Subject: Camera aircraft with pan and tilt mount

Hello,

We supply film crews and inspection firms, who fit their own cameras to the aircraft we sell them. We need a multirotor camera aircraft with a powered pan and tilt gimbal, about 150 a year. It is a premium product: reliability and quick handling come before price, though price still counts.

The gimbal must carry 1.7 kg of camera and lens. Bodies are up to 130 mm wide and 85 mm high to the accessory shoe, with a 1/4-20 socket below and an ISO 518 shoe on top. We need at least 300 degrees of pan and 120 degrees of tilt each way, at 180 degrees a second. Crews change gimbals on location by hand. Our other payloads bolt to four M3 screws on a 32 mm square, so please keep that pattern.

With the full camera load, take-off mass should stay under 17 kg, full thrust should be at least 1.7 times the weight, and it should hover for 12 minutes. One failed motor must not bring it down. Our chargers and ground supplies are built for 44.4 V nominal.

Ready to fly, it may measure 2.1 m across the propeller tips. It has to pack without tools: the body into a case 700 x 500 x 500 mm inside, and nothing else longer than 800 mm.

It works outdoors from 0 to 40 °C, in dust and the odd drizzle, and lands on rough ground. The camera and everything that carries it must take 3 g downwards in a hard landing.

Your shop and its suppliers cover the usual ground for this trade: machining, sheet metal, welding, casting, moulding and forming of plastics and rubber, printing, composites, springs, finishing and electronics. Use whatever suits the numbers.

Regards,
Product manager

## Design

**What the brief loads**

The mass budget is 14.0 kg with a 0.61 kg camera, so 15.1 kg with 1.7 kg on board: 148 N. Each of four lifting points carries 37 N in hover. I size each for 72 N, which gives 288 / 148 = 1.95 times the weight. At 3 g the camera pulls down with 1.7 x 29.4 = 50 N.

**Layouts at the brief's limits**

| Choice | Option | At the limits | Verdict |
|---|---|---|---|
| Rotors | Four single | One failed motor leaves a corner without lift | Out |
| | Eight on eight arms | 567 mm propellers fit in 2.1 m with 20 mm gaps; more disc area, but eight arms to plug and pack | Out |
| | Eight in coaxial pairs on four arms | 686 mm propellers, 1.89 m over the tips | Chosen |
| Packing | Folding arms | Hinged 190 mm ahead of centre, arm and blade reach 485 mm behind it; with the skids' 298 mm in front, 783 mm | Too long |
| | Plug-in arms | Each 726 mm long with its blades turned in line | Chosen |
| Gimbal place | Nose | About 3 kg at 300 mm is 8.8 N m to balance | Out |
| | Under the centre | No offset, but tall legs | Chosen |
| Gimbal drive | Geared | 0.1 degree of play is 10 pixels of a 6,000-pixel frame through a 35 mm lens | Out |
| | Direct | No gear play | Chosen |

**Rotor pairs**

Ideal power for 72 N through one 0.37 m² disc is 72^1.5 / √(2 x 1.2 x 0.37) = 650 W. At 75% efficiency each motor gives 430 W, or 1.15 N m at 3,600 rpm. The chosen outrunner is rated at 0.9 N m and peaks at 1.5. Hover needs about 0.6 N m.

The two propellers turn opposite ways, so their torques cancel. One motor sits on the pod's web, the other on a plate below. Discs space the propellers from the motors. The upper ones hold their blades 27 mm over the motor, so the trailing edge passes about 13 mm over the arm tube; 17 mm would leave a gap of 3 mm, too little to trust with every propeller type. The lower tips pass about 14 mm under the arm collar.

**Arms that plug in**

A ferrule on the 30 x 27 mm carbon tube slides 40 mm into a socket. A threaded collar draws it home, and a key sets its angle before the motor plugs meet.

- Tube at the ferrule: 72 N x 305 mm = 22 N m; over 912 mm³, 24 MPa.
- Socket where its wall thins: 72 N x 449 mm = 32 N m; over 2,350 mm³, 14 MPa.

Each socket sits in a block between two plates 58 mm apart. They take the arm's moment as about 550 N of pull in one and push in the other.

**Legs and isolator**

The tilt axis is 136 mm above the ground. The cradle with the 0.61 kg camera sweeps about 75 mm around it, so it clears the yoke's foot by about 20 mm and the ground by about 60 mm. Legs 40 mm shorter would leave only 2 mm under a 94 mm lens that points down.

Four 24 x 22 mm carbon struts lean 15 degrees. If one skid takes a 3 g landing, each of its struts sees 222 N x 101 mm = 22 N m, or 56 MPa. Rubber bumpers end the skids.

The gimbal hangs from two 12 mm rails through eight silicone dampers. Loose ties catch it if they tear.

**Pan, tilt and quick release**

Both axes use a 46 x 12 mm frameless motor of 0.3 N m, 0.85 peak. I assume 180 degrees a second reached in 0.1 s, which is 31 rad/s².

- Tilt: 2.2 kg at 50 mm needs 0.17 N m. The rated torque also holds the full camera 18 mm off balance (0.3 / 16.7 N).
- Pan: 2.8 kg at 70 mm needs 0.43 N m, within the peak.

Hand slides at yoke, rods and camera plate bring the centre of mass onto the axes. The pan bearings stand 12.5 mm apart. At 1 g sideways, 27 N at 128 mm puts 280 N on each. All five bearings of the gimbal have rubber seals; overlapping lips alone would let dust and drizzle in.

A loose ring between two pins lets pan turn 345 degrees each way. A pin in an arc groove stops tilt at 150.

The gimbal comes off with a 30 degree turn of a bayonet ring, locked by a sprung button. A wave spring holds the faces together with 150 N. About 3 kg at 3 g pulls with 88 N, so they stay shut in a level landing.

**Pieces and processes at 150 a year**

| Pieces | Material | Process and its demands |
|---|---|---|
| Belly plate, deck, isolator plates | Phenolic laminate | Routed: flat, with round inside corners; insulates under live units |
| Socket blocks, pods, brackets, yoke, side arms, tray, bars | Aluminium 6061-T6 | Milled: pockets open to few sides; no tooling to pay off |
| Sockets, ferrules, collars, discs, coupling | Aluminium 6061-T6 | Turned, then cross holes and slots |
| Pan and tilt shafts | Aluminium 7075-T6 | Turned; fine threads on thin walls |
| Hull shell | ASA, 2 mm sheet | Vacuum formed: one large skin with draft, openings routed |
| Hatch, bosses, tees, plug holders, retainers | PA12 | Powder printed: free curves without moulds |
| Cable cover | Aluminium 5052-H32 | Laser cut and bent |
| Pressure plates; drag ring | 6061-T6; 301 spring steel | Laser cut |
| Thumbscrews, lock button | Stainless 303 | Turned |
| Bumpers | EPDM | Moulded, 600 a year from one simple mould |

Motors, propellers, carbon tubes, bearings, dampers, the aircraft's electronics and standard screws are bought. The gimbal's five circuit boards are made to our own designs.

**Power and wiring**

Two twelve-cell 5 Ah packs lie in parallel at 44.4 V, each with its own 175 A fuse and ideal diode. If one fails, the other carries the 33 A of hover down to a landing; six-cell packs in series would end the flight. Eight motors limited to 20 A draw 160 A at most, which either fuse and the 200 A switch can carry. One pack alone gives only 5 Ah x 25 = 125 A, so when the other fails the limit must drop to 15 A a motor; the model has no means for that yet. Ideal hover power at 15.1 kg is 957 W. At 65% overall that is 33 A, and 8 Ah lasts 14 minutes.

Motor leads run inside the arms. The gimbal's wires pass through hollow shafts. A coiled flat cable takes up the pan turn, and waves of slack in the yoke allow its balance slide. The hull's vents are open, so our circuit boards need lacquer, with their contacts masked, and the bought units must be ordered with coated boards; neither is in the parts list yet.

**Assembly and service**

Wire the belly plate while it is open, then close the deck and bolt in the legs. Hang the gimbal, lower the shell, fit bosses and arms, then batteries, hatch and propellers. Four captive thumb screws open the hatch for the packs. With hatch, studs, arms and bosses off, and its lamps and buttons unplugged, the shell lifts away.

**Check against the brief**

| Target | Verdict |
|---|---|
| Under 17 kg | Met by the mass estimate, 15.1 kg |
| Camera size | Met: 148 mm at the narrowest, between the rod collars; the top bar slides on its rods, and its shoe reaches up to 96 mm |
| 1/4-20, ISO 518, 32 mm square, 44.4 V | Met; each pack is 44.4 V by itself, since your chargers would overcharge a 22.2 V one |
| Pan 300, tilt 120 degrees | Pan met, tilt in part: 345 and 150 at the stops, for cameras and lenses that stay within 94 mm of the tilt axis; a longer lens meets the yoke's foot when it points straight up. Do you need that? It takes a longer yoke and still taller legs, 2 mm of height for each 1 mm of lens, and the case has only 20 mm left: about 10 mm more lens |
| 180 degrees a second with 1.7 kg | To be tested; torque suffices on paper, without the drag of the bearings' seals |
| Thrust 1.7 times weight | To be tested; designed for 1.95 |
| Hover 12 minutes | To be tested; estimate 14 |
| One motor out | To be tested; the remaining rotor should give about 42 N against 37 |
| 2.1 m over the tips | Met, 1.89 m |
| Packed sizes, no tools | Met: body 596 x 456 x 480 mm; arms 726 mm |
| 3 g landing | To be tested, above all dampers and printed tees |
| Drizzle, dust, 0 to 40 °C | To be tested; the gimbal's bearings are sealed, but the hull has open vents and the electronics' coating must first be specified |
| Rough ground | Met over stones up to 40 mm high only while it stands: the level cradle hangs 76 mm over the ground, and a 94 mm lens pointing down leaves 136 - 94 = 42 mm; how far dampers and legs give in a hard landing has to be worked out and taken off |
| Gimbal changed by hand | Met: press the button and turn the ring 30 degrees |
| Price | Not costed |

Trade-offs I accept:

- There is no roll axis, so the horizon tilts when the aircraft banks.
- The fixed legs enter the picture when the camera looks sideways.
- The gimbal has no brakes and hangs loose without power.
- Phenolic plates are less stiff than carbon ones.

Two points about sideways loads stay open:

- At 1 g sideways, 29 N x 148 mm = 4.3 N m is more than the coupling's spring holds under the gimbal's weight, (150 - 29) N x 23 mm = 2.8 N m, so its faces tip open slightly. It needs a spring of about 220 N, or wider faces.
- A 3 g sideways knock would load each pan bearing to about its static rating of 0.8 kN. Must it survive that? Then the bearings have to be larger or stand farther apart.

A longer yoke for longer lenses waits for your answer; the model that follows doesn't have it.

design.py (build123d, millimetres) builds the pieces and their assembly, and ends with product, the parts list, where each made piece names the folder of its shop programs. Part 1 of 4:

FILE: design.py
"""Coaxial eight-rotor camera aircraft with a direct-drive pan and tilt gimbal. The nose points to -y."""
import functools
import math

from build123d import *


# ---- Layout
ROTOR_RADIUS, POD_Z, DIHEDRAL = 600, 412, 4
ARM_ANGLES = (225, 315, 45, 135)
UPPER_BLADE_ANGLES, LOWER_BLADE_ANGLES = (96, 87, 98, 91), (100, 88, 101, 92)
SIDES = (-1, 1)

# ---- Standard threads: pitch, clearance hole, countersink
PITCH = {2: 0.4, 2.5: 0.45, 3: 0.5, 4: 0.7, 5: 0.8, 6: 1}
CLEAR = {2: 2.2, 2.5: 2.7, 3: 3.4, 4: 4.5, 5: 5.5}
SINK = 2.24  # ISO 10642 head, in diameters
LEAD_IN, SEAT_LEAD = 0.5, 0.3
PIN_PRESS = 0.02  # holes for pressed pins are reamed so much under size

# ---- Hull
BELLY_Z, PLATE, FRAME_GAP, DECK_THICKNESS = 342, 3, 58, 5
FLOOR_Z = BELLY_Z + PLATE
DECK_Z = FLOOR_Z + FRAME_GAP
DECK_TOP = DECK_Z + DECK_THICKNESS
SHELL_WALL, SHELL_GAP, DRAFT = 2, 0.3, 15
# Half of the plan at its widest, from nose to tail
HULL_PLAN = [(0, -229), (42, -224), (75, -208), (99, -177), (119, -135), (132, -84), (137, 0), (134, 80), (125, 140), (107, 185), (63, 214), (0, 222)]
HULL_LEVELS = [(320, -0.5, -0.5, -0.5), (342, 0, 0, 0), (360, 0.4, 0.5, 0.4), (380, 0.8, 1.2, 0.8), (400, 1.3, 2.5, 1.3), (420, 2.2, 5, 2), (438, 4.5, 10, 4), (453, 10, 19, 10), (464, 23, 34, 25), (471, 41, 56, 46), (476, 60, 78, 70)]
# y, and the roof's height on the centre line, over the shoulder and at the side
ROOF_STATIONS = (0, 75, 150)
ROOF_ROWS = [(-245, 404, 403, 404), (-215, 418, 417, 419), (-185, 436, 433, 435), (-155, 449, 446, 448), (-120, 459, 456, 456), (-80, 466, 463, 461), (-35, 470, 468, 465), (20, 472, 470, 467), (90, 472, 470, 467), (165, 471, 469, 466), (240, 467, 465, 462)]
BOSS_D, BOSS_END, BOSS_LENGTH, BOSS_ROUND, BOSS_BLEND, BOSS_FLANGE = 76, 387.5, 75, 9, 4, 1.2
BOSS_FOOT, BOSS_SCREW_RADIUS, BOSS_INSERT = (14, 9), 158, (4, 3, 6)
ARM_SLOT_YS, ARM_SLOT_WIDTH, ARM_SLOT_TOP, ARM_SLOT_CORNER = (-122, 126), 50, 405, 12
VENT_Z, VENT_PITCH, VENT_HEIGHT, VENT_WIDTHS = 355, 13, 7.5, (140, 148, 118, 108, 98)
TAIL_VENT_WIDTHS = (100, 100, 100)  # air outlet
PORT_D, PORT_AT = 43, (83, -198, 397)
LEG_SLOT_WIDTH, LEG_SLOT_TOP, LEG_SLOT_CORNER = 27, 394, 3.2
HATCH, HATCH_OPENING = (176, -106, 178, 14, 55), (160, -84, 156, 6, 36)  # width, front, back, front and rear corner
HATCH_SCREWS = [(x * side, y, pillar) for x, y, pillar in ((55, -95, 45), (30, 167, 55)) for side in SIDES]  # x, y, and the pillar under it
WELL_D, PILLAR_D, PILLAR_THREAD = 12, 8, 8
SHELL_WASHER, STUD, STUD_THREAD, KEEPER, HATCH_KNOB = (9, 3.2, 0.8), (5.5, 8), 6, (7, 3, 1), (12, 3.5, 8)  # studs hold the shell, captive thumb screws the hatch
HATCH_SEAT = 2 * SHELL_WALL + SHELL_WASHER[2] + STUD[1] + KEEPER[2]  # over a pillar's top
PUCK_Y, PUCK_Z, PUCK_D, PUCK_HEIGHT, PUCK_HOLE = -70, 472, 50, 6, 6
PANEL_THREAD, PANEL_HOLE, PANEL_BARREL = 12, 12.5, 18
LAMP_AT, LAMP_ANGLE, LAMP_LEAN = (97, 189, 432), 48, 10
SWITCH_AT, SWITCH_LEAN = (13, 217, 425), 5  # power and arming button

# ---- Frame
DECK_OUTLINE = [(52, -152), (88, -122), (122, -88), (129, -46), (129, 46), (122, 88), (88, 122), (62, 164), (40, 177)]
DECK_CORNER = 6
BLOCK_RADIUS, BLOCK_LENGTH, BLOCK_WIDTH, BLOCK_CORNER = 129, 34, 46, 3
BLOCK_SCREWS = [(x, y) for x in (-11, 11) for y in (-18, 18)]
BLOCK_THREAD = 8.5
BLOCK_BORE_Z = POD_Z - (ROTOR_RADIUS - BLOCK_RADIUS) * math.tan(math.radians(DIHEDRAL)) - FLOOR_Z
BATTERY_Y, BATTERY_SIZE, BATTERY_GAP, BATTERY_PAD = 15, (72, 190, 46), 8, (64, 30, 4)
STRAP_YS, STRAP_WIDTH, STRAP_THICKNESS, STRAP_SLOT = (-25, 55), 20, 1.2, (4, 24)
STRAP_X = BATTERY_GAP / 2 + BATTERY_SIZE[0]
DECK_WINDOWS = {(44, 32): [(40 * side, -58) for side in SIDES], (124, 32): [(0, BATTERY_Y)]}  # speed controllers and distribution board come out through these
PULL_LOOP = (20, 14, 18, 1.5)  # width, reach, height, webbing
POWER_Y, POWER_SIZE, POWER_SCREW_X, POWER_WINDOW = 138, (46, 22, 24), 18.5, (26, 12)
POWER_PLUG, POWER_NOSE, POWER_LEAD_X = (18, 12, 18), (8, 8, 14), 64
MAIN_SWITCH_Y, MAIN_SWITCH_SIZE, MAIN_SWITCH_SCREW_X = 146, (46, 36, 44), 17
PILOT_Y, PILOT_SIZE, PILOT_PAD = -122, (70, 44, 18), 3
PILOT_WINDOW_AT, PILOT_WINDOW_D = (52, -122), 16
HUB_SIZE, HUB_SCREW_SQUARE, HUB_LIFT, HUB_HEIGHT = 64, 50, 6, 10
ESC_RADIUS, ESC_OFFSET, ESC_SIZE, ESC_SCREW_PITCH = 76, 16, (56, 26, 14), 44
RADIO_Y, RADIO_SIZE, RADIO_SCREW_X = -175, (70, 40, 30), 25
LIGHT_Y, LIGHT_SIZE = 176, (130, 10, 4)
FEED_HOLE, GROMMET_BORE, GROMMET_D, GROMMET_FLANGE = 12, 8, 16, 2

# ---- Arms: lengths run inward from the rotor axis
TUBE_D, TUBE_BORE, TUBE_END, TUBE_LENGTH = 30, 27, 43, 327
FERRULE_LIP, FERRULE_SPIGOT, FERRULE_FLANGE, FERRULE_NOSE = 2, 40, 8, 19
FERRULE_FLANGE_D, FERRULE_NOSE_D, KEY_D, KEY_Z = 38, 35, 3, 22
KEY_LENGTH, KEY_PROUD, KEYWAY_FLARE = 8, 2, 2.5  # the pin is in its keyway 12 mm before the plugs meet
FERRULE_AT = TUBE_END + TUBE_LENGTH + FERRULE_LIP
SOCKET_D, SOCKET_WAY, SOCKET_BORE, SOCKET_SEAT, SOCKET_LENGTH = 36, 30, 32, 33, 159
SOCKET_NOSE, SOCKET_THREAD, SOCKET_RELIEF, SOCKET_RING, SOCKET_RING_D = 24, 21, 3.5, 11, 42
SOCKET_ROOT, SOCKET_ROOT_BORE = 42, 24  # thick wall for the bolt's thread
SOCKET_AT = FERRULE_AT - FERRULE_SPIGOT + SOCKET_LENGTH
SOCKET_BOLT_Z = SOCKET_AT - (ROTOR_RADIUS - BLOCK_RADIUS) / math.cos(math.radians(DIHEDRAL))
COLLAR_D, COLLAR_LENGTH, COLLAR_LIP, COLLAR_THREAD, COLLAR_PITCH, COLLAR_THREAD_LENGTH = 44, 62, 6, 40, 1.5, 26
COLLAR_FLUTES, COLLAR_FLUTE_DEPTH, COLLAR_FLUTE_SPAN = 6, 0.7, (6, 54)
COLLAR_AT = FERRULE_AT - FERRULE_SPIGOT - FERRULE_FLANGE - COLLAR_LIP + COLLAR_LENGTH
ORING_BORE, ORING_CORD, ORING_GROOVE = 33, 1.5, 2  # squeezed 23% under the collar's lip, it keeps the collar from shaking loose
ORING_Z = FERRULE_SPIGOT + FERRULE_FLANGE + COLLAR_LIP / 2
PLUG_SIZE, PLUG_NOSE, PLUG_OFFSET, PLUG_GAP = (21, 8, 12), (18.4, 5.4, 6), 4.9, 0.5  # three-pole phase plugs that mate as the arm goes home
PLUG_FLOAT, PLUG_LEAD, PLUG_WAY = 0.4, 1, (17, 5)  # the plugs are bedded in silicone, and give so much
HOLDER_FLANGE, HOLDER_SPIGOT, HOLDER_PLAY = 5, 24, 0.3
SOCKET_SHOULDER = SOCKET_LENGTH - FERRULE_SPIGOT - 2 * HOLDER_FLANGE - PLUG_GAP

# ---- Pods, about the point where arm and rotor axes meet
POD_D, POD_TOP, POD_BOTTOM, POD_BORE, WEB_TOP, WEB = 84, 15, -14, 79, -2, 3
SLEEVE_D, SLEEVE_END, POD_PASSAGE, POD_PASSAGE_END, NECK_FILLET = 33, 69, 25, 30, 5.5
LUG_Y, LUG_HEIGHT, LUG_FILLET, LUG_SCREWS, SLIT, SLIT_CUTTER, SLIT_END = 25, 10, 3.2, [(-64, 21), (-55, 21)], 1.5, 32, 53
SLIT_Y = TUBE_D / 2 - 1 + SLIT_CUTTER / 2
POD_PIN_AT, POD_PIN = 51, (3, 35)  # through sleeve and tube: it sets the rotor axis upright and keeps the pod on
POD_VENTS, POD_VENT_D, POD_VENT_RADIUS, CUP_VENT_RADIUS = 6, 8, 27.5, 23  # air passes through both motors, and rain runs out
MOUNT_THICKNESS, MOUNT_FLOOR, MOUNT_RECESS, MOUNT_NOTCH = 4.5, 2.2, 64, (15, 12)
MOUNT_Z = WEB_TOP - WEB - MOUNT_THICKNESS
MOTOR_D, MOTOR_HEIGHT, MOTOR_BASE_D, MOTOR_STATOR_D, MOTOR_CIRCLE, MOTOR_PILOT, MOTOR_OPENING = 74, 17, 46, 68, 32, 8, 16
DISC_NECK_D, DISC_NECK, DISC_HEIGHT, DISC_WALL, DISC_BOSS_D, DISC_SEAT = 22, 7, 9, 1.5, 34, 27  # the upper blades pass 13 mm over the arm tubes
DISC_PILOT, DISC_DRAINS, DISC_DRAIN_RADIUS = 2, 6, 37
CUP_DEPTH, CUP_SEAT, CUP_WALL, CUP_FLOOR, CUP_FLOOR_D, CUP_BEVEL = 11.7, 7, 2, 4.5, 58, 5.5
PROP_HUB_D, PROP_HUB, PROP_BORE, PROP_CIRCLE, PROP_HOLE, PROP_PILOT = 36, 7, 10, 16, 3.2, 3
PRESSURE_D, PRESSURE_THICKNESS = 28, 2
# radius, chord, y of the leading edge, blade angle, thickness, droop; the lower tips pass 14 mm under the collars
BLADE = [(13, 20, 10, 0, 5, 0), (28, 24, 11, 2, 5, 0), (44, 29, 13, 10, 5, 0), (65, 41, 16, 21, 5.5, 0), (97, 57, 20, 18, 5.5, 0), (130, 61, 21, 15, 5.5, 0), (170, 57, 20, 12, 5, 0.2),
         (215, 49, 18, 10, 4, 0.6), (260, 38, 14, 8, 3, 1.1), (300, 25, 10, 7, 2.2, 1.7), (328, 14, 7, 6, 1.6, 2.2), (343, 5, 3, 6, 1, 2.5)]

# ---- Landing gear
SKID_X, SKID_D, SKID_BORE, SKID_LENGTH, LEG_LEAN = 210.7, 18, 16, 572, 15
BUMPER_D, BUMPER_LENGTH, BUMPER_DEPTH, BUMPER_GROOVES = 35, 50, 38, (13, 27)
SKID_Z = BUMPER_D / 2
STRUT_D, STRUT_BORE, STRUT_Y, STRUT_FOOT, STRUT_LENGTH = 24, 22, 26, 11, 377
INSERT_FLANGE, INSERT_LENGTH, INSERT_BORE, INSERT_WEB = 2, 50, 19, 12  # in each strut's top
STRUT_TOP = STRUT_FOOT + STRUT_LENGTH + INSERT_FLANGE
TEE_D, TEE_LENGTH, TEE_SOCKET_D, TEE_HEIGHT, TEE_LUG, TEE_BOLT = 26, 104, 28.5, 38, (12, 9), (-17.5, 33.5)
BRACKET_X, BRACKET_SIZE, BRACKET_WINDOW, BRACKET_CORNER = 112, (38, 84, 33), (28, 20), 5
BRACKET_Z = DECK_Z - BRACKET_SIZE[2]
BRACKET_SCREWS, BRACKET_POSTS = [(x, y) for x in (-14, 12) for y in (-37, 37)], [(-15, y) for y in (-16, 16)]
BRACKET_SEAT, BRACKET_THREAD, BRACKET_BOLT_HEAD, BRACKET_BOLT_SEAT, BRACKET_ACCESS, POST_D = 24.1, 8.5, 11, 4, 12, 8
TAB_Y = 222

# ---- Rails and isolator
RAIL_X, RAIL_D, RAIL_BORE, RAIL_LENGTH = 78, 12, 10, 344
CLAMP_RISE, CLAMP_BASE, CLAMP_D, CLAMP_WIDTH, CLAMP_SCREW_X, CLAMP_EAR = 11, (30, 6), 18, 8, 11.5, 6
HANGER_Y, CARRIER_Y = 145, 22
RAIL_Z = BELLY_Z - CLAMP_RISE
ISOLATOR_PLATE, DAMPER_HEIGHT, DAMPER_D, DAMPER_NECK = 3, 11, 17, 8
DAMPER_XS, DAMPER_Y, DAMPER_LAND, DAMPER_FLANGE, TIE_SLACK = (34, 55), 46, 11, 1.5, 6
DAMPERS = [(x * i, DAMPER_Y * j) for i in SIDES for j in SIDES for x in DAMPER_XS]
CARRIER_Z = RAIL_Z - CLAMP_RISE - ISOLATOR_PLATE
CARRIER_OPENING, SPIDER_HUB_D, SPIDER_OPENING = 54, 68, 20
SPIDER_Z = CARRIER_Z - DAMPER_HEIGHT - ISOLATOR_PLATE

# ---- Quick release
COUPLING_HEIGHT, COUPLING_SQUARE, COUPLING_THREAD = 13, 32, 6.8
COUPLING_Z = SPIDER_Z - COUPLING_HEIGHT
COUPLING_BAND, COUPLING_FLOOR, COUPLING_CAVITY, COUPLING_BOSS_D = 4.6, 6, 50, 7
COUPLING_PORTS = {203: 9, 247: 9, 292: 9, 0: 14}  # angle and width
LUG_ANGLES, LUG_SPAN, LUG_D, LUG_THICKNESS, LOCK_TURN = (50, 170, 290), 24, 50, 2, 30
LUG_LEAD, LUG_RAMP, RAMP_ANGLE, RAMP_ANGLES = 0.8, 6, 9, [angle - LUG_SPAN / 4 for angle in LUG_ANGLES]
HEAD_D, HEAD_HEIGHT, HEAD_LIFT = 46, 10, 7
NECK_D = HEAD_D - 0.1
RING_D, RING_LIP_D, RING_SKIRT, RING_HOOK, RING_GROOVE_D, RING_LEAD = 55, 41.6, 6.4, 2.3, 51.4, 1.2
WAVE_SPRING, WAVE_STROKE = (46, 42, 1.2), 0.55  # as fitted; it draws the coupling's faces together with 150 N
CONTACT_SIZE, CONTACT_TAILS, REGULATOR_SCREWS = (24, 8, 6), (23, 5, 2), [(0, -12.5), (0, 20.5)]
DOWEL_X, DOWEL_DEPTH, DOWEL_SLIP, DOWEL_LEAD = 16, 4.5, 3.02, 1.2
BUTTON_ANGLE, BUTTON_Z, BUTTON_D, BUTTON_NOSE_D, BUTTON_WAIST_D, BUTTON_TRAVEL = 260, 285.5, 6, 3.6, 3, 2.5
LOCK_HOLE = 6.5  # the button's body finds it at whatever height the hooks hold the ring
SPRING_SEAT, BUTTON_BACK, BUTTON_SHOULDER, BUTTON_TIP = 7, 15, 25, 30.5  # radii
SPRING_D, SPRING_WIRE, SPRING_FREE = 5, 0.5, 12
DRAG_D, DRAG_THICKNESS, DRAG_TAB, DRAG_PIN_RADIUS, PAN_STOP_RADIUS, PAN_STOP_DEPTH = 26.4, 2, (20.3, 2.2), 18.5, 14.5, 3.6

# ---- Gimbal joint, the same for pan and tilt: z runs from the housing's face to its cover
HOUSING_D, HOUSING_LENGTH, HOUSING_FLOOR, HOUSING_PAD, HOUSING_PAD_D, HOUSING_SCREW_RADIUS, HOUSING_THREAD = 54, 26, 1.6, 3.2, 31.5, 25.2, 5.2
STATOR_D, STATOR_BORE, STATOR_Z, STATOR_STACK, STATOR_RIM, WINDING, ROTOR_BORE, AIR_GAP = 46, 34, 5.4, 12, 1, 3, 26, 0.5
PHASE_PINS = [(19.5 * math.cos(math.radians(a)), 19.5 * math.sin(math.radians(a))) for a in (250, 270, 290)]
BEARING_BORE, BEARING_D, BEARING_WIDTH, BEARING_LIP, BEARING_GAP, BEARING_LIP_D, BEARING_BOSS_D = 10, 19, 5, 0.8, 1, 17, 22.4  # 6800
BEARING_SEAT, BEARING_JOURNAL, PRELOAD = BEARING_D + 0.02, BEARING_BORE + 0.01, 0.06  # outer rings slide in (H7), inner ones are pressed (m5); the inner spacer is thinner by the pair's end play and preload, and is ground to suit it
BEARING_END, IDLER_Z = BEARING_LIP + 2 * BEARING_WIDTH + BEARING_GAP, BEARING_LIP + BEARING_GAP - PRELOAD
SHAFT_BORE, SHAFT_SHOULDER_D, SHAFT_PITCH, SHAFT_THREAD_Z, NUT_Z, NUT_HEIGHT, MAGNET = 6, 12.5, 0.75, 14.5, 15.7, 2.5, (13, 8, 2)
MAGNET_Z = NUT_Z + NUT_HEIGHT + LEAD_IN
SHAFT_END = MAGNET_Z + MAGNET[2]
HUB_BORE, HUB_SCREW_Z = 23.2, 14
BOARD_Z, BOARD_THICKNESS, BOARD_D, BOARD_HOLE, BOARD_KEY = 21.3, 1.2, 47, 9, (7.6, 25.2)
RETAINER_BORE, RETAINER_BEAM, RETAINER_PRELOAD, CHANNEL = 44, 1.5, 0.4, 8
RETAINER_FEET, RETAINER_PADS, RETAINER_PAD_SPAN = (0, 72, 108, 180, 270), (40, 140, 225, 315), 8  # angles
STOP_RADIUS, STOP_GROOVE, STOP_DEPTH = 13, 3, 2.2
PAN_RANGE, TILT_RANGE = 345, 150

# ---- Pan stage and yoke
PAN_Z = COUPLING_Z - HEAD_HEIGHT - HEAD_LIFT
PAN_NOSE_D, PAN_NOSE, PAN_RISE = 41, 4, 6.5  # the upper bearing stands in the housing's nose, 12.5 mm from the lower
SPOOL_Z, SPOOL_D, SPOOL_HEIGHT, SPOOL_HUB_D, SPOOL_WALL, SPOOL_SLOT = 25.2, 37, 5.1, 11, 0.9, 3
COIL_RADII, COIL_TURNS = (7, 16.4), 3.7  # the flat cable winds up to 4.7 turns and down to 2.7
TILT_Z, TILT_X, COVER, COVER_BEND = 136, 91, 1.5, 5  # a 94 mm lens that points down has 42 mm of room
YOKE_DEPTH, YOKE_Z, YOKE_THICKNESS, YOKE_END_Z, YOKE_CORNER, YOKE_FILLET = 24, 232, 8.5, 214, 20.5, 6
YOKE_TOP = YOKE_Z + YOKE_THICKNESS
ARM_INSIDE, ARM_OUTSIDE, ARM_FLOOR, ARM_NECK, ARM_SLOPE = 3, 13.5, 5.5, 42, 28.5
YOKE_STEPS = [(0, 234), (84, 227), (91, 220), (96.5, YOKE_END_Z)]  # floor of the cable way
YOKE_SCREW_Y, YOKE_SCREW_SEAT, YOKE_COUNTERBORE, YOKE_DOWEL = 8, 5, 6, (5, 3.2, 4)
YOKE_GROOVE, YOKE_WEDGE = 4, 0.4  # the thumbscrew's cone meets a V groove below its middle and wedges the yoke down
YOKE_TRAVEL = (-3, 12)  # the yoke slides toward its idler side to balance the tilt motor's weight
SLACK_WALL, SLACK_CORNER, SLACK_CRESTS, SLACK_LEAD, WAY_TURN = 2.6, 6, (1, 7), 11.4, 87.1  # each harness lies in waves from wall to wall of the cable way, and gives that travel
YOKE_SCREW_X = TILT_X + (ARM_INSIDE + ARM_OUTSIDE) / 2
COVER_END, COVER_TOP_SCREW, COVER_ARM_SCREW, COVER_SCREW_ANGLE = 24, 50, 60, 22
COVER_NOTCH, COVER_WIDE_HOLE = (9, 11, 1.5), 2.6  # the notch's width, depth and corner; ISO 273 coarse for M2
FOOT_FLOOR, FOOT_SCREW_ANGLES = 1.5, (55, 125, 235, 305)
FOOT_RELIEF = 0.5  # room under the spool, and beside the covers as the yoke slides
PAN_LENGTH = PAN_Z - YOKE_TOP - COVER - 0.4
FOOT_Z = YOKE_Z - FOOT_FLOOR
FOOT_HEIGHT = PAN_Z - PAN_LENGTH - FOOT_Z
THUMB_D, THUMB_HEAD, THUMB_SHORT, THUMB_LONG, THUMB_CONE = 9, 5, 8, 19, 1.2
YOKE_SEAT = YOKE_GROOVE / 2 - YOKE_WEDGE - 3 / 2 + THUMB_CONE  # how deep the cone's tip stands in the groove

# ---- Cradle: 152 mm of camera space between the rods
ROD_X, ROD_D, ROD_BORE, ROD_LENGTH, ROD_HOLE, ROD_SLOT, ROD_NOTCH = 82, 12, 8, 88, 12.1, (5, 28), 6
ROD_TICKS, ROD_TICK_Z, ROD_TICK_PITCH, ROD_TICK = 8, 17, 2.5, (0.5, 0.25)
ROD_COLLAR_D, ROD_COLLAR, ROD_COLLAR_SEAT = 16, 5.5, 4
SPIRAL_RADIUS, SPIRAL_PITCH, SPIRAL_Z, SPIRAL_ANGLES = 2.7, 25, 124, range(240, 720, 60)  # the harness winds down the rod's bore, so that the rods can sink onto their collars
TOP_ROD_LENGTH, TOP_ROD_PLAY = 49, 0.2  # the top bar rises 12 mm for taller cameras
CLAMP_HEAD_D, CLAMP_HEAD, CLAMP_HEAD_GAP, CLAMP_FLAT, GUIDE_SCREW_Y = 34, 16, 0.5, 9, 11.5
BAR_LENGTH, BAR_DEPTH, BAR_Z, BAR_HEIGHT, BAR_COVER, BAR_CORNER = 184, 18, 78, 9, 2, 3
BAR_CHANNEL, BAR_CHANNEL_TURN, BAR_BRANCH_X, BAR_COVER_SCREWS = (6, 6.5), 9, 67, [(-66, 5.8), (-30, -5.8), (34, 5.8), (66, -5.8)]
TOP_BAR_LENGTH, TOP_BAR_Z, TOP_BAR_HEIGHT, TOP_BAR_HOLES = 178, 192, 8, (-55, -22, 22, 55)
LENS_X, LENS_Z, LENS_MOUNT = 4, 138, 23
TRAY_Z = BAR_Z + BAR_HEIGHT
TRAY_WIDTH, TRAY_FRONT, TRAY_BACK, TRAY_FLOOR, TRAY_CORNER, TRAY_HOLE_X = 50, -46, 20, 5, 7, 9
TRAY_SCREWS = [(x, y) for x in (-11, 11) for y in (-5.5, 5.5)]
DOVETAIL, DOVETAIL_HEIGHT, DOVETAIL_ANGLE, DOVETAIL_PLAY = 38, 5, 60, 0.1  # 38 mm camera dovetail
GIB_Y, GIB_LENGTH, GIB_BACK, GIB_HEIGHT, GIB_DIMPLE_D, GIB_DIMPLE = 0, 16, 21, 4.8, 3.1, 1
SLIDE_FRONT, SLIDE_BACK, SLIDE_HEIGHT, SLIDE_TAIL, SLIDE_SLOT, SLIDE_SCREW = -44, 24, 8, 5.3, (6.6, 13, 3.5), (-8, 14)
SLIDE_TRAVEL, SLIDE_GROOVE = (-4, 34), (3.4, 2.6)  # with the screw's slot, the camera goes 48 mm back for long lenses
PLUNGER_AT, PLUNGER_THREAD, PLUNGER_HEX, PLUNGER_PIN, PLUNGER_STROKE, PLUNGER_KNOB = (-12, 15), 6, (8, 2.5), 3, 2.5, (10, 6)  # the plate's safety stop
CAMERA_Z = TRAY_Z + TRAY_FLOOR + SLIDE_HEIGHT
CAMERA_SIDE, CONVERTER_X, CONVERTER_SIZE = 52, 42, (36, 20, 9)
SHOE_FOOT, SHOE_NECK, SHOE_STEP, SHOE_HEIGHT, SHOE_SPAN = 18.4, 12.4, 2, 8, (-8, 47)  # ISO 518 accessory shoe
BOX_SIZE, BOX_WALL, BOX_SCREW_X, BOX_POST, BOX_PORT, BOX_NOTCH = (48, 36, 10), 1.5, 20.5, 3, 26, 14
BOX_Y = -(BAR_DEPTH + BOX_SIZE[1]) / 2 - 0.2
SENSOR_SIZE, SENSOR_SCREWS = (34, 31), [(-13.5, 12), (13.5, 12)]
ISLAND_AT, ISLAND_SIZE, ISLAND_MOAT, ISLAND_POCKET = (-8.5, -4.9), (11, 6), 3.5, 2  # the heated sensor's island of copper lies free over a pocket in the box


# ======== Features that many pieces share

def half_section(*corners):
    """Half section of a round piece from (diameter, z) corners; a third value chamfers that corner."""
    points, outline = [Vector(c[0] / 2, c[1]) for c in corners], []
    for k, corner in enumerate(corners):
        beside = (points[k - 1], points[(k + 1) % len(points)])
        outline += [points[k] + (p - points[k]).normalized() * corner[2] for p in beside] if len(corner) == 3 else [points[k]]
    with BuildSketch(Plane.XZ) as sketch:
        Polygon(*outline, align=None)
    return sketch.sketch


def filleted(corners, plane):
    """A polygon of (u, v, radius) corners."""
    with BuildSketch(plane) as sketch:
        Polygon(*[c[:2] for c in corners], align=None)
        for u, v, radius in corners:
            if radius:
                fillet(sketch.vertices().sort_by_distance((u, v, 0))[0], radius)
    return sketch.sketch


def facing(point, normal):
    """The place of a hole or screw on a face that looks along normal."""
    return Plane(point, z_dir=normal).location


def polar(radius, angle, z=0):
    return Vector(radius * math.cos(math.radians(angle)), radius * math.sin(math.radians(angle)), z)


def drill(*corners):
    """Cuts a hole with these (diameter, z) corners at the current places."""
    outline = [(0, 0, corners[0][1]), *((d / 2, 0, z) for d, z in corners), (0, 0, corners[-1][1])]
    add(Solid.revolve(Face(Wire.make_polygon(outline)), 360, Axis.Z), mode=Mode.SUBTRACT)


def plain_hole(d, depth):
    drill((d, 0), (d, -depth))


def tapped_hole(d, depth):
    """Blind thread; the core hole goes 1.5 pitches deeper."""
    core = d - PITCH[d]
    drill((d, 0), (d, -depth), (core, -depth), (core, -depth - 1.5 * PITCH[d]))


def sunk_hole(d, depth):
    drill((SINK * d, 0), (CLEAR[d], (CLEAR[d] - SINK * d) / 2), (CLEAR[d], -depth))


BASE = (Align.CENTER, Align.CENTER, Align.MIN)
UP, DOWN = (0, 0, 1), (0, 0, -1)
FLIP = Rot(180, 0, 0)

# ======== Where the limbs stand
PODS = [Rot(0, 0, a) * Pos(ROTOR_RADIUS, 0, POD_Z) * Rot(0, -DIHEDRAL, 0) for a in ARM_ANGLES]
BLOCKS = [Rot(0, 0, a) * Pos(BLOCK_RADIUS, 0, FLOOR_Z) for a in ARM_ANGLES]
ESCS = [Rot(0, 0, a) * Pos(ESC_RADIUS, ESC_OFFSET * side, FLOOR_Z) for a in ARM_ANGLES for side in SIDES]
HUB = Pos(0, 0, FLOOR_Z) * Rot(0, 0, 45)
HALF_TURNS = [Rot(0, 0, 180), Rot(0, 0, 0)]
BRACKETS = [turn * Pos(BRACKET_X, 0, BRACKET_Z) for turn in HALF_TURNS]
LEGS = [Pos(SKID_X * side, 0, SKID_Z) * Rot(0, -LEG_LEAN * side, 0) for side in SIDES]
STRUT_TOPS = [leg * Pos(0, STRUT_Y * side, STRUT_TOP) for leg in LEGS for side in SIDES]
PANELS = [facing((LAMP_AT[0] * side, *LAMP_AT[1:]), polar(1, 90 - LAMP_ANGLE * side, math.tan(math.radians(LAMP_LEAN)))) for side in SIDES]
PANELS += [facing((SWITCH_AT[0] * side, *SWITCH_AT[1:]), polar(1, 90, math.tan(math.radians(SWITCH_LEAN)))) for side in SIDES]
PORTS = [facing((PORT_AT[0] * side, *PORT_AT[1:]), (side, -1, 0)) for side in SIDES]


def along_arm(inward):
    """A place on the arm's axis, with z pointing outward and -x up."""
    return Pos(-inward, 0, 0) * Rot(0, 90, 0)


def spots(places, points):
    """Where the points of each place lie in plan."""
    return [tuple((place * Pos(*p)).position)[:2] for place in places for p in points]


def rail_clamp_spots(y, ways=SIDES):
    """The clamps' inboard (-1) and outboard (1) screws."""
    return [((RAIL_X + CLAMP_SCREW_X * k) * i, y * j) for i in SIDES for j in SIDES for k in ways]


BOSS_SPOTS = [tuple(polar(BOSS_SCREW_RADIUS, a))[:2] for a in ARM_ANGLES]
PILLAR_SPOTS = [screw[:2] for screw in HATCH_SCREWS]
BLOCK_SPOTS = spots(BLOCKS, BLOCK_SCREWS)
ESC_HOLES = [(ESC_SCREW_PITCH / 2 * side, 0) for side in SIDES]
HUB_HOLES = [(HUB_SCREW_SQUARE / 2 * i, HUB_SCREW_SQUARE / 2 * j) for i in SIDES for j in SIDES]
RADIO_HOLES = [(RADIO_SCREW_X * side, 0) for side in SIDES]
POWER_HOLES = [(POWER_SCREW_X * side, 0) for side in SIDES]
MAIN_SWITCH_HOLES = [(MAIN_SWITCH_SCREW_X * side, 0) for side in SIDES]
UNIT_SPOTS = spots(ESCS, ESC_HOLES) + spots([Pos(0, RADIO_Y)], RADIO_HOLES) + spots([HUB], HUB_HOLES) + spots([Pos(0, MAIN_SWITCH_Y)], MAIN_SWITCH_HOLES)
POWER_SPOTS = spots([Pos(0, POWER_Y)], POWER_HOLES)
COUPLING_SPOTS = [(COUPLING_SQUARE / 2 * i, COUPLING_SQUARE / 2 * j) for i in SIDES for j in SIDES]
MOTOR_SPOTS = [tuple(polar(MOTOR_CIRCLE / 2, 45 + 90 * k))[:2] for k in range(4)]
MOUNT_SPOTS = [tuple(polar(MOTOR_CIRCLE / 2, 90 * k))[:2] for k in range(4)]
PROP_SPOTS = [tuple(polar(PROP_CIRCLE / 2, 45 + 90 * k))[:2] for k in range(4)]
VENT_SPOTS = [tuple(polar(POD_VENT_RADIUS, (k + 0.5) * 360 / POD_VENTS))[:2] for k in range(POD_VENTS)]
FOOT_SPOTS = [tuple(polar(HOUSING_SCREW_RADIUS, a))[:2] for a in FOOT_SCREW_ANGLES]
COVER_SPOTS = [tuple(polar(HOUSING_SCREW_RADIUS, 270 + COVER_SCREW_ANGLE * side))[:2] for side in SIDES]



def hull_outline(z, side, nose, tail):
    """The hull's plan at one height, drawn in by so much at side, nose and tail."""
    width, front, back = max(x for x, _ in HULL_PLAN), -HULL_PLAN[0][1], HULL_PLAN[-1][1]
    half = [(x * (1 - side / width), y * (1 - (nose / front if y < 0 else tail / back)), z) for x, y in HULL_PLAN]
    points = half + [(-x, y, z) for x, y, z in half[-2:0:-1]]
    plan = HULL_PLAN + [(-x, y) for x, y in HULL_PLAN[-2::-1]]
    steps = [math.dist(a, b) for a, b in zip(plan, plan[1:])]
    return Wire([Edge.make_spline(points, periodic=True, parameters=[sum(steps[:k]) for k in range(len(plan))])])


def slope_at(rows, k):
    a, b = rows[max(k - 1, 0)], rows[min(k + 1, len(rows) - 1)]
    return math.atan2(b[1] - a[1], b[0] - a[0])


@functools.cache
def hull_body(depth):
    """The hull as a solid, so deep under its skin: a leaning wall that the roof cuts off in a crease."""
    levels = []
    for k, (z, *insets) in enumerate(HULL_LEVELS):
        lean = slope_at(HULL_LEVELS, k)
        levels.append(hull_outline(z - depth * math.sin(lean), *(v + depth * math.cos(lean) for v in insets)))
    ribs = []
    for k, (y, *heights) in enumerate(ROOF_ROWS):
        drop = depth / math.cos(slope_at(ROOF_ROWS, k))
        half = [Vector(x, y, z - drop) for x, z in zip(ROOF_STATIONS, heights)]
        line = [Vector(-p.X, p.Y, p.Z) for p in half[:0:-1]] + half
        corners = [line[-1], Vector(line[-1].X, y, BELLY_Z - 10), Vector(line[0].X, y, BELLY_Z - 10), line[0]]
        ribs.append(Wire([Edge.make_spline(line), *(Edge.make_line(p, q) for p, q in zip(corners, corners[1:]))]))
    with BuildPart() as hull:
        add(Solid.make_loft(levels))
        add(Solid.make_loft(ribs), mode=Mode.INTERSECT)
        for panel in PANELS[:3]:  # flat seats for the lamps and the buttons
            split(bisect_by=Plane(panel).offset(-depth), keep=Keep.BOTTOM)
    return hull.part


def drafted(d, height, corner):
    """A cone with a rounded top edge, that widens from a diameter at z = 0 down by a height."""
    with BuildPart() as cone:
        revolve(filleted([(0, 0, 0), (d / 2, 0, corner), (d / 2 + height * math.tan(math.radians(DRAFT)), -height, 0), (0, -height, 0)], Plane.XZ), Axis.Z)
    return cone.part


def hatch_outline(size):
    width, front, back, front_corner, rear_corner = size
    half = [(width / 2, front, front_corner), (width / 2, back, rear_corner)]
    return filleted(half + [(-x, y, r) for x, y, r in half[::-1]], Plane.XY)


def hatch_prism(size):
    with BuildPart() as prism:
        extrude(Pos(0, 0, DECK_TOP + 30) * hatch_outline(size), amount=60, dir=UP)
    return prism.part


@functools.cache
def hull_form(depth):
    """The formed sheet's face, so deep under the skin, with a well on each pillar."""
    with BuildPart() as form:
        add(hull_body(depth))
        with Locations(*[facing((x, y, DECK_TOP + pillar + SHELL_WALL - depth), DOWN) for x, y, pillar in HATCH_SCREWS]):
            add(drafted(WELL_D + 1.7 * depth, 15, 1 + depth / 2), mode=Mode.SUBTRACT)
    return form.part


def grille(widths):
    with BuildSketch(Plane.XZ) as slots:
        for k, width in enumerate(widths):
            with Locations((0, VENT_Z + k * VENT_PITCH)):
                SlotOverall(width, VENT_HEIGHT)
    return slots.sketch


def side_slots():
    """Slots for the struts, and for the arm sockets, over which the shell lifts off."""
    with BuildSketch(Plane.YZ) as slots:
        with Locations(*[(STRUT_Y * side, BELLY_Z) for side in SIDES]):
            RectangleRounded(LEG_SLOT_WIDTH, 2 * (LEG_SLOT_TOP - BELLY_Z), LEG_SLOT_CORNER)
        with Locations(*[(y, BELLY_Z) for y in ARM_SLOT_YS]):
            RectangleRounded(ARM_SLOT_WIDTH, 2 * (ARM_SLOT_TOP - BELLY_Z), ARM_SLOT_CORNER)
    return slots.sketch


def make_hull_shell():
    with BuildPart() as shell:
        add(hull_form(0))
        split(bisect_by=Plane.XY.offset(BELLY_Z))
        add([hull_form(SHELL_WALL), hatch_prism(HATCH_OPENING)], mode=Mode.SUBTRACT)
        extrude(side_slots(), amount=HULL_PLAN[6][0] + 5, both=True, mode=Mode.SUBTRACT)
        for widths, end in ((VENT_WIDTHS, -1), (TAIL_VENT_WIDTHS, 1)):
            extrude(grille(widths), amount=-HULL_PLAN[0][1] + 5, dir=(0, end, 0), mode=Mode.SUBTRACT)
        with Locations(*PORTS):
            Cylinder(PORT_D / 2, 40, mode=Mode.SUBTRACT)
        with Locations(*PANELS):
            Cylinder(PANEL_HOLE / 2, 4 * SHELL_WALL, mode=Mode.SUBTRACT)
        with Locations(*[(x, y, DECK_TOP + pillar + SHELL_WALL) for x, y, pillar in HATCH_SCREWS]):
            plain_hole(CLEAR[4], SHELL_WALL)
    return shell.part


@functools.cache
def boss(k):
    """A fairing that rides on the arm socket's ring, blends into the hull and is screwed to the belly by its foot."""
    place, turn, root = PODS[k] * along_arm(BOSS_END), Rot(0, 0, ARM_ANGLES[k]), BOSS_D + 4 * BOSS_BLEND
    inside, hole = BOSS_D / 2 - SHELL_WALL, SOCKET_RING_D / 2 + SHELL_GAP
    with BuildPart() as outside:
        revolve(filleted([(0, 0, 0), (BOSS_D / 2, 0, BOSS_ROUND), (BOSS_D / 2, -BOSS_LENGTH, 0), (0, -BOSS_LENGTH, 0)], Plane.XZ), Axis.Z)
    with BuildPart() as hollow:
        revolve(filleted([(0, 0, 0), (hole, 0, 0), (hole, -SHELL_WALL, 0), (inside, -SHELL_WALL, BOSS_ROUND - SHELL_WALL), (inside, -BOSS_LENGTH, 0), (0, -BOSS_LENGTH, 0)], Plane.XZ), Axis.Z)
    with BuildPart() as room:
        add([hull_body(-SHELL_GAP / 2), place * hollow.part])
        with Locations(turn * Pos(BOSS_SCREW_RADIUS - BOSS_FOOT[0] / 2, 0, FLOOR_Z)):  # the foot stays
            Box(BOSS_LENGTH / 2, *BOSS_FOOT, align=(Align.MIN, Align.CENTER, Align.MIN), mode=Mode.SUBTRACT)
    with BuildPart() as piece:
        add(hull_body(-BOSS_FLANGE))
        add(place * outside.part)
        fillet(piece.edges(Select.NEW), BOSS_BLEND)
        with Locations(place):
            Cylinder(root / 2, 2 * BOSS_LENGTH, mode=Mode.INTERSECT)
        split(bisect_by=Plane.XY.offset(BELLY_Z))
        add(room.part, mode=Mode.SUBTRACT)
        with Locations(facing((*BOSS_SPOTS[k], FLOOR_Z), DOWN)):
            plain_hole(BOSS_INSERT[0], BOSS_FOOT[1])
    return piece.part


def mirrored(piece):
    with BuildPart() as other:
        add(piece)
        mirror(about=Plane.YZ, mode=Mode.REPLACE)
    return other.part


def make_front_left_boss():
    return boss(1)


def make_rear_left_boss():
    return boss(2)


def make_front_right_boss():
    return mirrored(boss(1))


def make_rear_right_boss():
    return mirrored(boss(2))


def hatch_form(depth):
    """The hatch's face, so deep under its top, with flat lands for the puck and the screws; it laps over the opening's edge."""
    with BuildPart() as form:
        add(hull_body(depth - SHELL_WALL))
        for x, y, z, d in [(0, PUCK_Y, PUCK_Z, PUCK_D + 4), *[(x, y, DECK_TOP + pillar + HATCH_SEAT, WELL_D + 3) for x, y, pillar in HATCH_SCREWS]]:
            with Locations((x, y, z - depth)):
                add(drafted(d - 1.5 * depth, 12, SHELL_WALL + 0.5 - depth))
    return form.part


def make_hatch():
    with BuildPart() as hatch:
        add(hatch_prism(HATCH))
        add(hatch_form(0), mode=Mode.INTERSECT)
        add(hatch_form(SHELL_WALL), mode=Mode.SUBTRACT)
        with Locations((0, PUCK_Y, PUCK_Z)):
            plain_hole(PUCK_HOLE, SHELL_WALL)
        with Locations(*[(x, y, DECK_TOP + pillar + HATCH_SEAT) for x, y, pillar in HATCH_SCREWS]):
            plain_hole(CLEAR[3], SHELL_WALL)
    return hatch.part



def make_belly_plate():
    rim = SHELL_WALL + 3 * SHELL_GAP
    with BuildPart() as plate:
        with BuildSketch():
            add(Face(hull_outline(0, rim, rim, rim)))
            with Locations(*[(HULL_PLAN[6][0] * i, STRUT_Y * j) for i in SIDES for j in SIDES]):
                SlotOverall(58, LEG_SLOT_WIDTH, mode=Mode.SUBTRACT)
            for d, points in ((CLEAR[4], BLOCK_SPOTS + spots(BRACKETS, BRACKET_POSTS)), (CLEAR[5], spots(BLOCKS, [(0, 0)])),
                              (CLEAR[3], UNIT_SPOTS + BOSS_SPOTS + rail_clamp_spots(HANGER_Y) + [(0, LIGHT_Y)]), (FEED_HOLE, [(0, 0)])):
                with Locations(*points):
                    Circle(d / 2, mode=Mode.SUBTRACT)
        extrude(amount=PLATE)
    return plate.part


def make_deck():
    with BuildPart() as deck:
        with BuildSketch() as sketch:
            Polygon(*DECK_OUTLINE, *[(-x, y) for x, y in DECK_OUTLINE[::-1]], align=None)
            fillet(sketch.vertices(), DECK_CORNER)
            for size, points in DECK_WINDOWS.items():
                with Locations(*points):
                    RectangleRounded(*size, DECK_CORNER, mode=Mode.SUBTRACT)
            with Locations(*[((STRAP_X + STRAP_SLOT[0] / 2) * side, y) for side in SIDES for y in STRAP_YS]):
                SlotOverall(STRAP_SLOT[1] + 2, STRAP_SLOT[0], rotation=90, mode=Mode.SUBTRACT)
            with Locations((0, POWER_Y)):
                SlotOverall(*POWER_WINDOW, mode=Mode.SUBTRACT)
            for d, points in ((CLEAR[4], BLOCK_SPOTS + spots(BRACKETS, BRACKET_SCREWS)), (CLEAR[3], POWER_SPOTS + PILLAR_SPOTS), (BRACKET_ACCESS, spots(STRUT_TOPS, [(0, 0, 10)])),
                              (PILOT_WINDOW_D, [(PILOT_WINDOW_AT[0] * side, PILOT_WINDOW_AT[1]) for side in SIDES])):
                with Locations(*points):
                    Circle(d / 2, mode=Mode.SUBTRACT)
        extrude(amount=DECK_THICKNESS)
    return deck.part


def make_socket_block():
    bore = Plane(Pos(0, 0, BLOCK_BORE_Z) * Rot(0, 90 - DIHEDRAL, 0))
    with BuildPart() as block:
        with BuildSketch():
            RectangleRounded(BLOCK_LENGTH, BLOCK_WIDTH, BLOCK_CORNER)
        extrude(amount=FRAME_GAP)
        with BuildSketch(bore):
            Circle(SOCKET_D / 2)
        extrude(amount=BLOCK_LENGTH, both=True, mode=Mode.SUBTRACT)
        with Locations(*[facing((x, y, z), way) for x, y in BLOCK_SCREWS for z, way in ((0, DOWN), (FRAME_GAP, UP))]):
            tapped_hole(4, BLOCK_THREAD)
        with Locations(facing((0, 0, 0), DOWN)):  # the bolt draws the socket down into its seat
            plain_hole(CLEAR[5], BLOCK_BORE_Z)
    return block.part


def make_leg_bracket():
    """A bolt from above draws each strut's insert up against the end of its seat."""
    length, width, height = BRACKET_SIZE
    tops = [BRACKETS[1].inverse() * top for top in STRUT_TOPS[2:]]
    with BuildPart() as bracket:
        with BuildSketch():
            RectangleRounded(length, width, BRACKET_CORNER)
            RectangleRounded(*BRACKET_WINDOW, BRACKET_CORNER + 0.5, mode=Mode.SUBTRACT)
        extrude(amount=height)
        with Locations(*tops):
            drill((BRACKET_BOLT_HEAD, height), (BRACKET_BOLT_HEAD, BRACKET_BOLT_SEAT), (CLEAR[5], BRACKET_BOLT_SEAT), (CLEAR[5], 0), (BRACKET_SEAT, 0), (BRACKET_SEAT, -height))
        with Locations(*[(x, y, height) for x, y in BRACKET_SCREWS], *[facing((x, y, 0), DOWN) for x, y in BRACKET_POSTS]):
            tapped_hole(4, BRACKET_THREAD)
    return bracket.part


def make_strut_insert():  # bonded in, it backs the tube where the bracket bears on it
    flange, body = STRUT_D - 0.2, STRUT_BORE - 0.15
    with BuildPart() as insert:
        revolve(half_section((5, INSERT_FLANGE), (flange, INSERT_FLANGE, 2 * LEAD_IN), (flange, 0), (body, 0), (body, -INSERT_LENGTH, LEAD_IN), (INSERT_BORE, -INSERT_LENGTH),
                             (INSERT_BORE, -INSERT_WEB), (5, -INSERT_WEB)), Axis.Z)
    return insert.part


# ======== Arms and pods

def make_arm_socket():  # M40 x 1.5 nose
    nose = SOCKET_LENGTH - SOCKET_NOSE
    relief = nose - SOCKET_THREAD
    ring = relief - SOCKET_RELIEF
    seat = SOCKET_LENGTH - FERRULE_SPIGOT - 1
    with BuildPart() as socket:
        revolve(half_section((SOCKET_ROOT_BORE, 0), (SOCKET_D - 0.04, 0, LEAD_IN), (SOCKET_D - 0.04, ring - SOCKET_RING), (SOCKET_RING_D, ring - SOCKET_RING), (SOCKET_RING_D, ring),
                             (FERRULE_FLANGE_D - 0.2, ring), (FERRULE_FLANGE_D - 0.2, relief), (COLLAR_THREAD, relief), (COLLAR_THREAD, nose - 1), (FERRULE_FLANGE_D, nose),
                             (FERRULE_FLANGE_D, SOCKET_LENGTH, LEAD_IN), (SOCKET_SEAT, SOCKET_LENGTH, LEAD_IN), (SOCKET_SEAT, seat), (SOCKET_BORE, seat),
                             (SOCKET_BORE, SOCKET_SHOULDER), (SOCKET_WAY, SOCKET_SHOULDER), (SOCKET_WAY, SOCKET_ROOT), (SOCKET_ROOT_BORE, SOCKET_ROOT)), Axis.Z)
        with BuildSketch(Plane.YZ):  # keyway for the ferrule's pin
            with Locations((0, SOCKET_LENGTH)):
                SlotCenterToCenter(2 * (FERRULE_SPIGOT - KEY_Z + 1), KEY_D + 0.1, rotation=90)
                RegularPolygon(KEY_D / 2 + KEYWAY_FLARE, 4)
        extrude(amount=-SOCKET_D, mode=Mode.SUBTRACT)
        with Locations(facing((-SOCKET_D / 2, 0, SOCKET_SHOULDER - KEY_Z), (-1, 0, 0))):  # the pin that clocks the plug holder
            plain_hole(KEY_D - PIN_PRESS, 4)
        with Locations(Pos(0, 0, SOCKET_BOLT_Z) * Rot(0, 90 + DIHEDRAL, 0) * Pos(0, 0, SOCKET_D / 2 + 1)):
            plain_hole(5, SOCKET_D / 2)
    return socket.part

def make_ferrule():
    flange = FERRULE_SPIGOT + FERRULE_FLANGE
    with BuildPart() as ferrule:
        revolve(half_section((TUBE_BORE, 0), (SOCKET_SEAT - 0.05, 0, LEAD_IN), (SOCKET_SEAT - 0.05, FERRULE_SPIGOT), (FERRULE_FLANGE_D, FERRULE_SPIGOT), (FERRULE_FLANGE_D, flange),
                             (FERRULE_NOSE_D, flange), (FERRULE_NOSE_D, flange + FERRULE_NOSE, 1), (TUBE_D + 0.1, flange + FERRULE_NOSE, LEAD_IN), (TUBE_D + 0.1, FERRULE_LIP), (TUBE_BORE, FERRULE_LIP)), Axis.Z)
        with Locations((0, 0, ORING_Z - ORING_GROOVE / 2)):
            add(tube(FERRULE_FLANGE_D, ORING_BORE, ORING_GROOVE), mode=Mode.SUBTRACT)
        with Locations(facing((-SOCKET_SEAT / 2, 0, KEY_Z), (-1, 0, 0))):
            plain_hole(KEY_D - PIN_PRESS, 4)
    return ferrule.part


def make_plug_holder():
    """From its mating face. It is bonded into an arm or a socket with its flange on a shoulder and its slot on the key pin."""
    flange, spigot, length = SOCKET_BORE - HOLDER_PLAY, TUBE_BORE - HOLDER_PLAY, HOLDER_FLANGE + HOLDER_SPIGOT
    with BuildPart() as holder:
        revolve(half_section((0, 0), (flange, 0, LEAD_IN), (flange, HOLDER_FLANGE), (spigot, HOLDER_FLANGE), (spigot, length, LEAD_IN), (0, length)), Axis.Z)
        for size, depth in (([v + 2 * PLUG_FLOAT for v in PLUG_SIZE[:2]], PLUG_SIZE[2]), (PLUG_WAY, length)):
            with BuildSketch():
                with Locations(*[(PLUG_OFFSET * side, 0) for side in SIDES]):
                    SlotOverall(*size, rotation=90)
            extrude(amount=depth, mode=Mode.SUBTRACT)
        with BuildSketch(Plane.YZ.offset(KEY_LENGTH - KEY_PROUD - SOCKET_SEAT / 2 + LEAD_IN)):
            with Locations((0, length)):
                SlotCenterToCenter(2 * (HOLDER_SPIGOT - KEY_Z + LEAD_IN), KEY_D + 0.1, rotation=90)
        extrude(amount=-KEY_LENGTH, mode=Mode.SUBTRACT)
    return holder.part


def make_arm_collar():
    lip, core = COLLAR_LENGTH - COLLAR_LIP, COLLAR_THREAD - COLLAR_PITCH
    with BuildPart() as collar:
        revolve(half_section((COLLAR_THREAD, 0), (COLLAR_D, 0, LEAD_IN), (COLLAR_D, COLLAR_LENGTH, 2.5), (FERRULE_NOSE_D + 0.3, COLLAR_LENGTH), (FERRULE_NOSE_D + 0.3, lip, LEAD_IN), (core, lip),
                             (core, COLLAR_THREAD_LENGTH), (COLLAR_THREAD, COLLAR_THREAD_LENGTH)), Axis.Z)
        with Locations((0, 0, COLLAR_FLUTE_SPAN[0])):  # flats for the hand
            with PolarLocations(COLLAR_D / 2 - COLLAR_FLUTE_DEPTH, COLLAR_FLUTES):
                Box(2, COLLAR_D / 3, COLLAR_FLUTE_SPAN[1] - COLLAR_FLUTE_SPAN[0], align=(Align.MIN, Align.CENTER, Align.MIN), mode=Mode.SUBTRACT)
    return collar.part


def make_motor_pod():
    with BuildPart() as pod:
        with BuildSketch(Plane.XY.offset(POD_BOTTOM)) as plan:
            Circle(POD_D / 2)
            with Locations((0, -SLEEVE_D / 2)):
                Rectangle(TUBE_END + 10, SLEEVE_D / 2 + LUG_Y, align=(Align.MAX, Align.MIN))
            fillet([v for v in plan.vertices() if -TUBE_END < v.X < 0], NECK_FILLET)
        extrude(amount=POD_TOP - POD_BOTTOM)
        split(bisect_by=Plane.YZ.offset(-TUBE_END))
        with BuildSketch(Plane.YZ.offset(-TUBE_END)) as sleeve:
            Circle(SLEEVE_D / 2)
            Rectangle(LUG_Y, LUG_HEIGHT, align=(Align.MIN, Align.CENTER))
            fillet([v for v in sleeve.vertices() if 0 < v.X < SLEEVE_D / 2], LUG_FILLET)
        extrude(amount=TUBE_END - SLEEVE_END)
        with Locations((0, 0, POD_TOP)):
            plain_hole(POD_BORE, POD_TOP - WEB_TOP)
            plain_hole(MOTOR_OPENING, POD_TOP - POD_BOTTOM)
        with Locations(facing((0, 0, POD_BOTTOM), DOWN)):
            plain_hole(POD_BORE, WEB_TOP - WEB - POD_BOTTOM)
        with Locations(*[(x, y, WEB_TOP) for x, y in MOTOR_SPOTS]):
            plain_hole(CLEAR[4], WEB)
        with Locations(*[(x, y, WEB_TOP) for x, y in VENT_SPOTS]):
            plain_hole(POD_VENT_D, WEB)
        with Locations((-POD_PIN_AT, 0, SLEEVE_D / 2)):
            plain_hole(POD_PIN[0] - PIN_PRESS, SLEEVE_D)
        with Locations(facing((-SLEEVE_END, 0, 0), (-1, 0, 0))):
            drill((TUBE_D + 2 * SEAT_LEAD, 0), (TUBE_D, -SEAT_LEAD), (TUBE_D, TUBE_END - SLEEVE_END), (POD_PASSAGE, TUBE_END - SLEEVE_END), (POD_PASSAGE, POD_PASSAGE_END - SLEEVE_END))
        with BuildSketch(Plane.XY.offset(-SLIT / 2)):
            SlotCenterPoint((-SLIT_END - 20, SLIT_Y), (-SLIT_END, SLIT_Y), SLIT_CUTTER)
        extrude(amount=SLIT, mode=Mode.SUBTRACT)
        with Locations(*[(x, y, LUG_HEIGHT / 2) for x, y in LUG_SCREWS]):
            drill((CLEAR[3], 0), (CLEAR[3], -LUG_HEIGHT / 2), (3, -LUG_HEIGHT / 2), (3, -LUG_HEIGHT))
        with Locations(*[facing((0, POD_D / 2 * side, MOUNT_Z + MOUNT_THICKNESS / 2), (0, side, 0)) for side in SIDES]):
            sunk_hole(2.5, 3)
    return pod.part


def make_motor_plate():
    with BuildPart() as plate:
        revolve(half_section((MOTOR_OPENING, 0), (POD_BORE - 0.06, 0), (POD_BORE - 0.06, MOUNT_THICKNESS, LEAD_IN), (MOUNT_RECESS, MOUNT_THICKNESS), (MOUNT_RECESS, MOUNT_FLOOR), (MOTOR_OPENING, MOUNT_FLOOR)), Axis.Z)
        with BuildSketch():  # way for the phase leads
            with Locations((-POD_BORE / 2, 0)):
                SlotOverall(2 * MOUNT_NOTCH[0], MOUNT_NOTCH[1])
            with Locations(*MOUNT_SPOTS):
                Circle(CLEAR[4] / 2)
            with Locations(*VENT_SPOTS):
                Circle(POD_VENT_D / 2)
        extrude(amount=MOUNT_THICKNESS, mode=Mode.SUBTRACT)
        with Locations(*[facing((0, POD_BORE / 2 * side, MOUNT_THICKNESS / 2), (0, side, 0)) for side in SIDES]):
            tapped_hole(2.5, 6.2)
    return plate.part


def make_upper_disc():
    top = DISC_NECK + DISC_HEIGHT
    with BuildPart() as disc:
        revolve(half_section((0, DISC_PILOT), (MOTOR_PILOT, DISC_PILOT), (MOTOR_PILOT, 0), (DISC_NECK_D, 0, LEAD_IN), (DISC_NECK_D, DISC_NECK), (POD_D, DISC_NECK, LEAD_IN), (POD_D, top, LEAD_IN), (DISC_BOSS_D, top),
                             (DISC_BOSS_D, DISC_SEAT), (PROP_BORE - 0.05, DISC_SEAT), (PROP_BORE - 0.05, DISC_SEAT + PROP_PILOT, LEAD_IN), (0, DISC_SEAT + PROP_PILOT)), Axis.Z)
        with BuildSketch(Plane.XY.offset(DISC_NECK + DISC_WALL)):
            Circle(POD_D / 2 - DISC_WALL)
            Circle(DISC_BOSS_D / 2, mode=Mode.SUBTRACT)
        extrude(amount=DISC_HEIGHT, mode=Mode.SUBTRACT)
        with Locations(*[(x, y, DISC_SEAT) for x, y in PROP_SPOTS]):
            plain_hole(PROP_HOLE, DISC_SEAT)
        with Locations((0, 0, top)):  # drains
            with PolarLocations(DISC_DRAIN_RADIUS, DISC_DRAINS):
                plain_hole(PROP_HOLE, DISC_HEIGHT)
    return disc.part


def make_lower_disc():
    bore = POD_D - 2 * CUP_WALL
    with BuildPart() as disc:
        revolve(half_section((0, DISC_PILOT), (MOTOR_PILOT, DISC_PILOT), (MOTOR_PILOT, 0), (bore - 12, 0), (bore, -2.5), (bore, -CUP_DEPTH), (POD_D, -CUP_DEPTH), (POD_D, CUP_FLOOR - CUP_BEVEL), (CUP_FLOOR_D, CUP_FLOOR),
                             (DISC_BOSS_D, CUP_FLOOR), (DISC_BOSS_D, CUP_SEAT), (PROP_BORE - 0.05, CUP_SEAT), (PROP_BORE - 0.05, CUP_SEAT + PROP_PILOT, LEAD_IN), (0, CUP_SEAT + PROP_PILOT)), Axis.Z)
        with Locations(*[(x, y, CUP_SEAT) for x, y in PROP_SPOTS]):
            plain_hole(PROP_HOLE, CUP_SEAT)
        with Locations((0, 0, CUP_FLOOR)):  # vents and drains, in line with the bell's
            with PolarLocations(CUP_VENT_RADIUS, POD_VENTS):
                plain_hole(POD_VENT_D, CUP_FLOOR)
    return disc.part


def make_pressure_plate():
    with BuildPart() as plate:
        with BuildSketch():
            Circle(PRESSURE_D / 2)
            Circle(3, mode=Mode.SUBTRACT)
            with Locations(*PROP_SPOTS):
                Circle(CLEAR[3] / 2, mode=Mode.SUBTRACT)
        extrude(amount=PRESSURE_THICKNESS)
    return plate.part


def blade_section(radius, chord, lead, angle, thickness, droop):
    """A cambered aerofoil whose leading edge lies just under the hub's top."""
    nose = Vector(radius, lead, PROP_HUB - 0.5 - thickness / 2 - droop)
    back, up = Vector(0, -1, 0).rotate(Axis.X, angle), Vector(0, 0, 1).rotate(Axis.X, angle)
    top = [(0, 0), (0.08, 0.32), (0.3, 0.55), (0.65, 0.42), (1, 0.06)]
    under = [(1, -0.06), (0.65, -0.2), (0.3, -0.42), (0.08, -0.3), (0, 0)]
    upper, lower = ([nose + back * (u * chord) + up * (v * thickness) for u, v in side] for side in (top, under))
    return Wire([Edge.make_spline(upper), Edge.make_line(upper[-1], lower[0]), Edge.make_spline(lower)])


@functools.cache
def make_upper_propeller():  # turns anticlockwise seen from above
    with BuildPart() as propeller:
        Cylinder(PROP_HUB_D / 2, PROP_HUB, align=BASE)
        with PolarLocations(0, 2):
            add(Solid.make_loft([blade_section(*row) for row in BLADE]))
        with Locations((0, 0, PROP_HUB)):
            plain_hole(PROP_BORE, PROP_HUB)
            with Locations(*PROP_SPOTS):
                plain_hole(PROP_HOLE, PROP_HUB)
    return propeller.part


def make_lower_propeller():  # the other hand, so that the torques of a pair cancel
    with BuildPart() as propeller:
        add(make_upper_propeller())
        mirror(about=Plane.XZ, mode=Mode.REPLACE)
    return propeller.part


def make_motor_base():  # bought outrunner
    with BuildPart() as base:
        revolve(half_section((MOTOR_PILOT + 0.1, 0), (MOTOR_BASE_D, 0), (MOTOR_BASE_D, 3), (42, 3), (42, 12), (MOTOR_PILOT + 0.1, 12)), Axis.Z)
        with Locations(*[facing((x, y, 0), DOWN) for x, y in MOTOR_SPOTS]):
            plain_hole(4, 7.5)
    return base.part


def make_motor_windings():
    with BuildPart() as windings:
        revolve(half_section((42, 4.5), (MOTOR_STATOR_D - 3, 4.5), (MOTOR_STATOR_D, 5.5), (MOTOR_STATOR_D, 13), (MOTOR_STATOR_D - 3, 14), (42, 14)), Axis.Z)
        with PolarLocations(MOTOR_STATOR_D / 2 - 5, 36):
            Box(11, 0.8, 2 * MOTOR_HEIGHT, mode=Mode.SUBTRACT)
    return windings.part
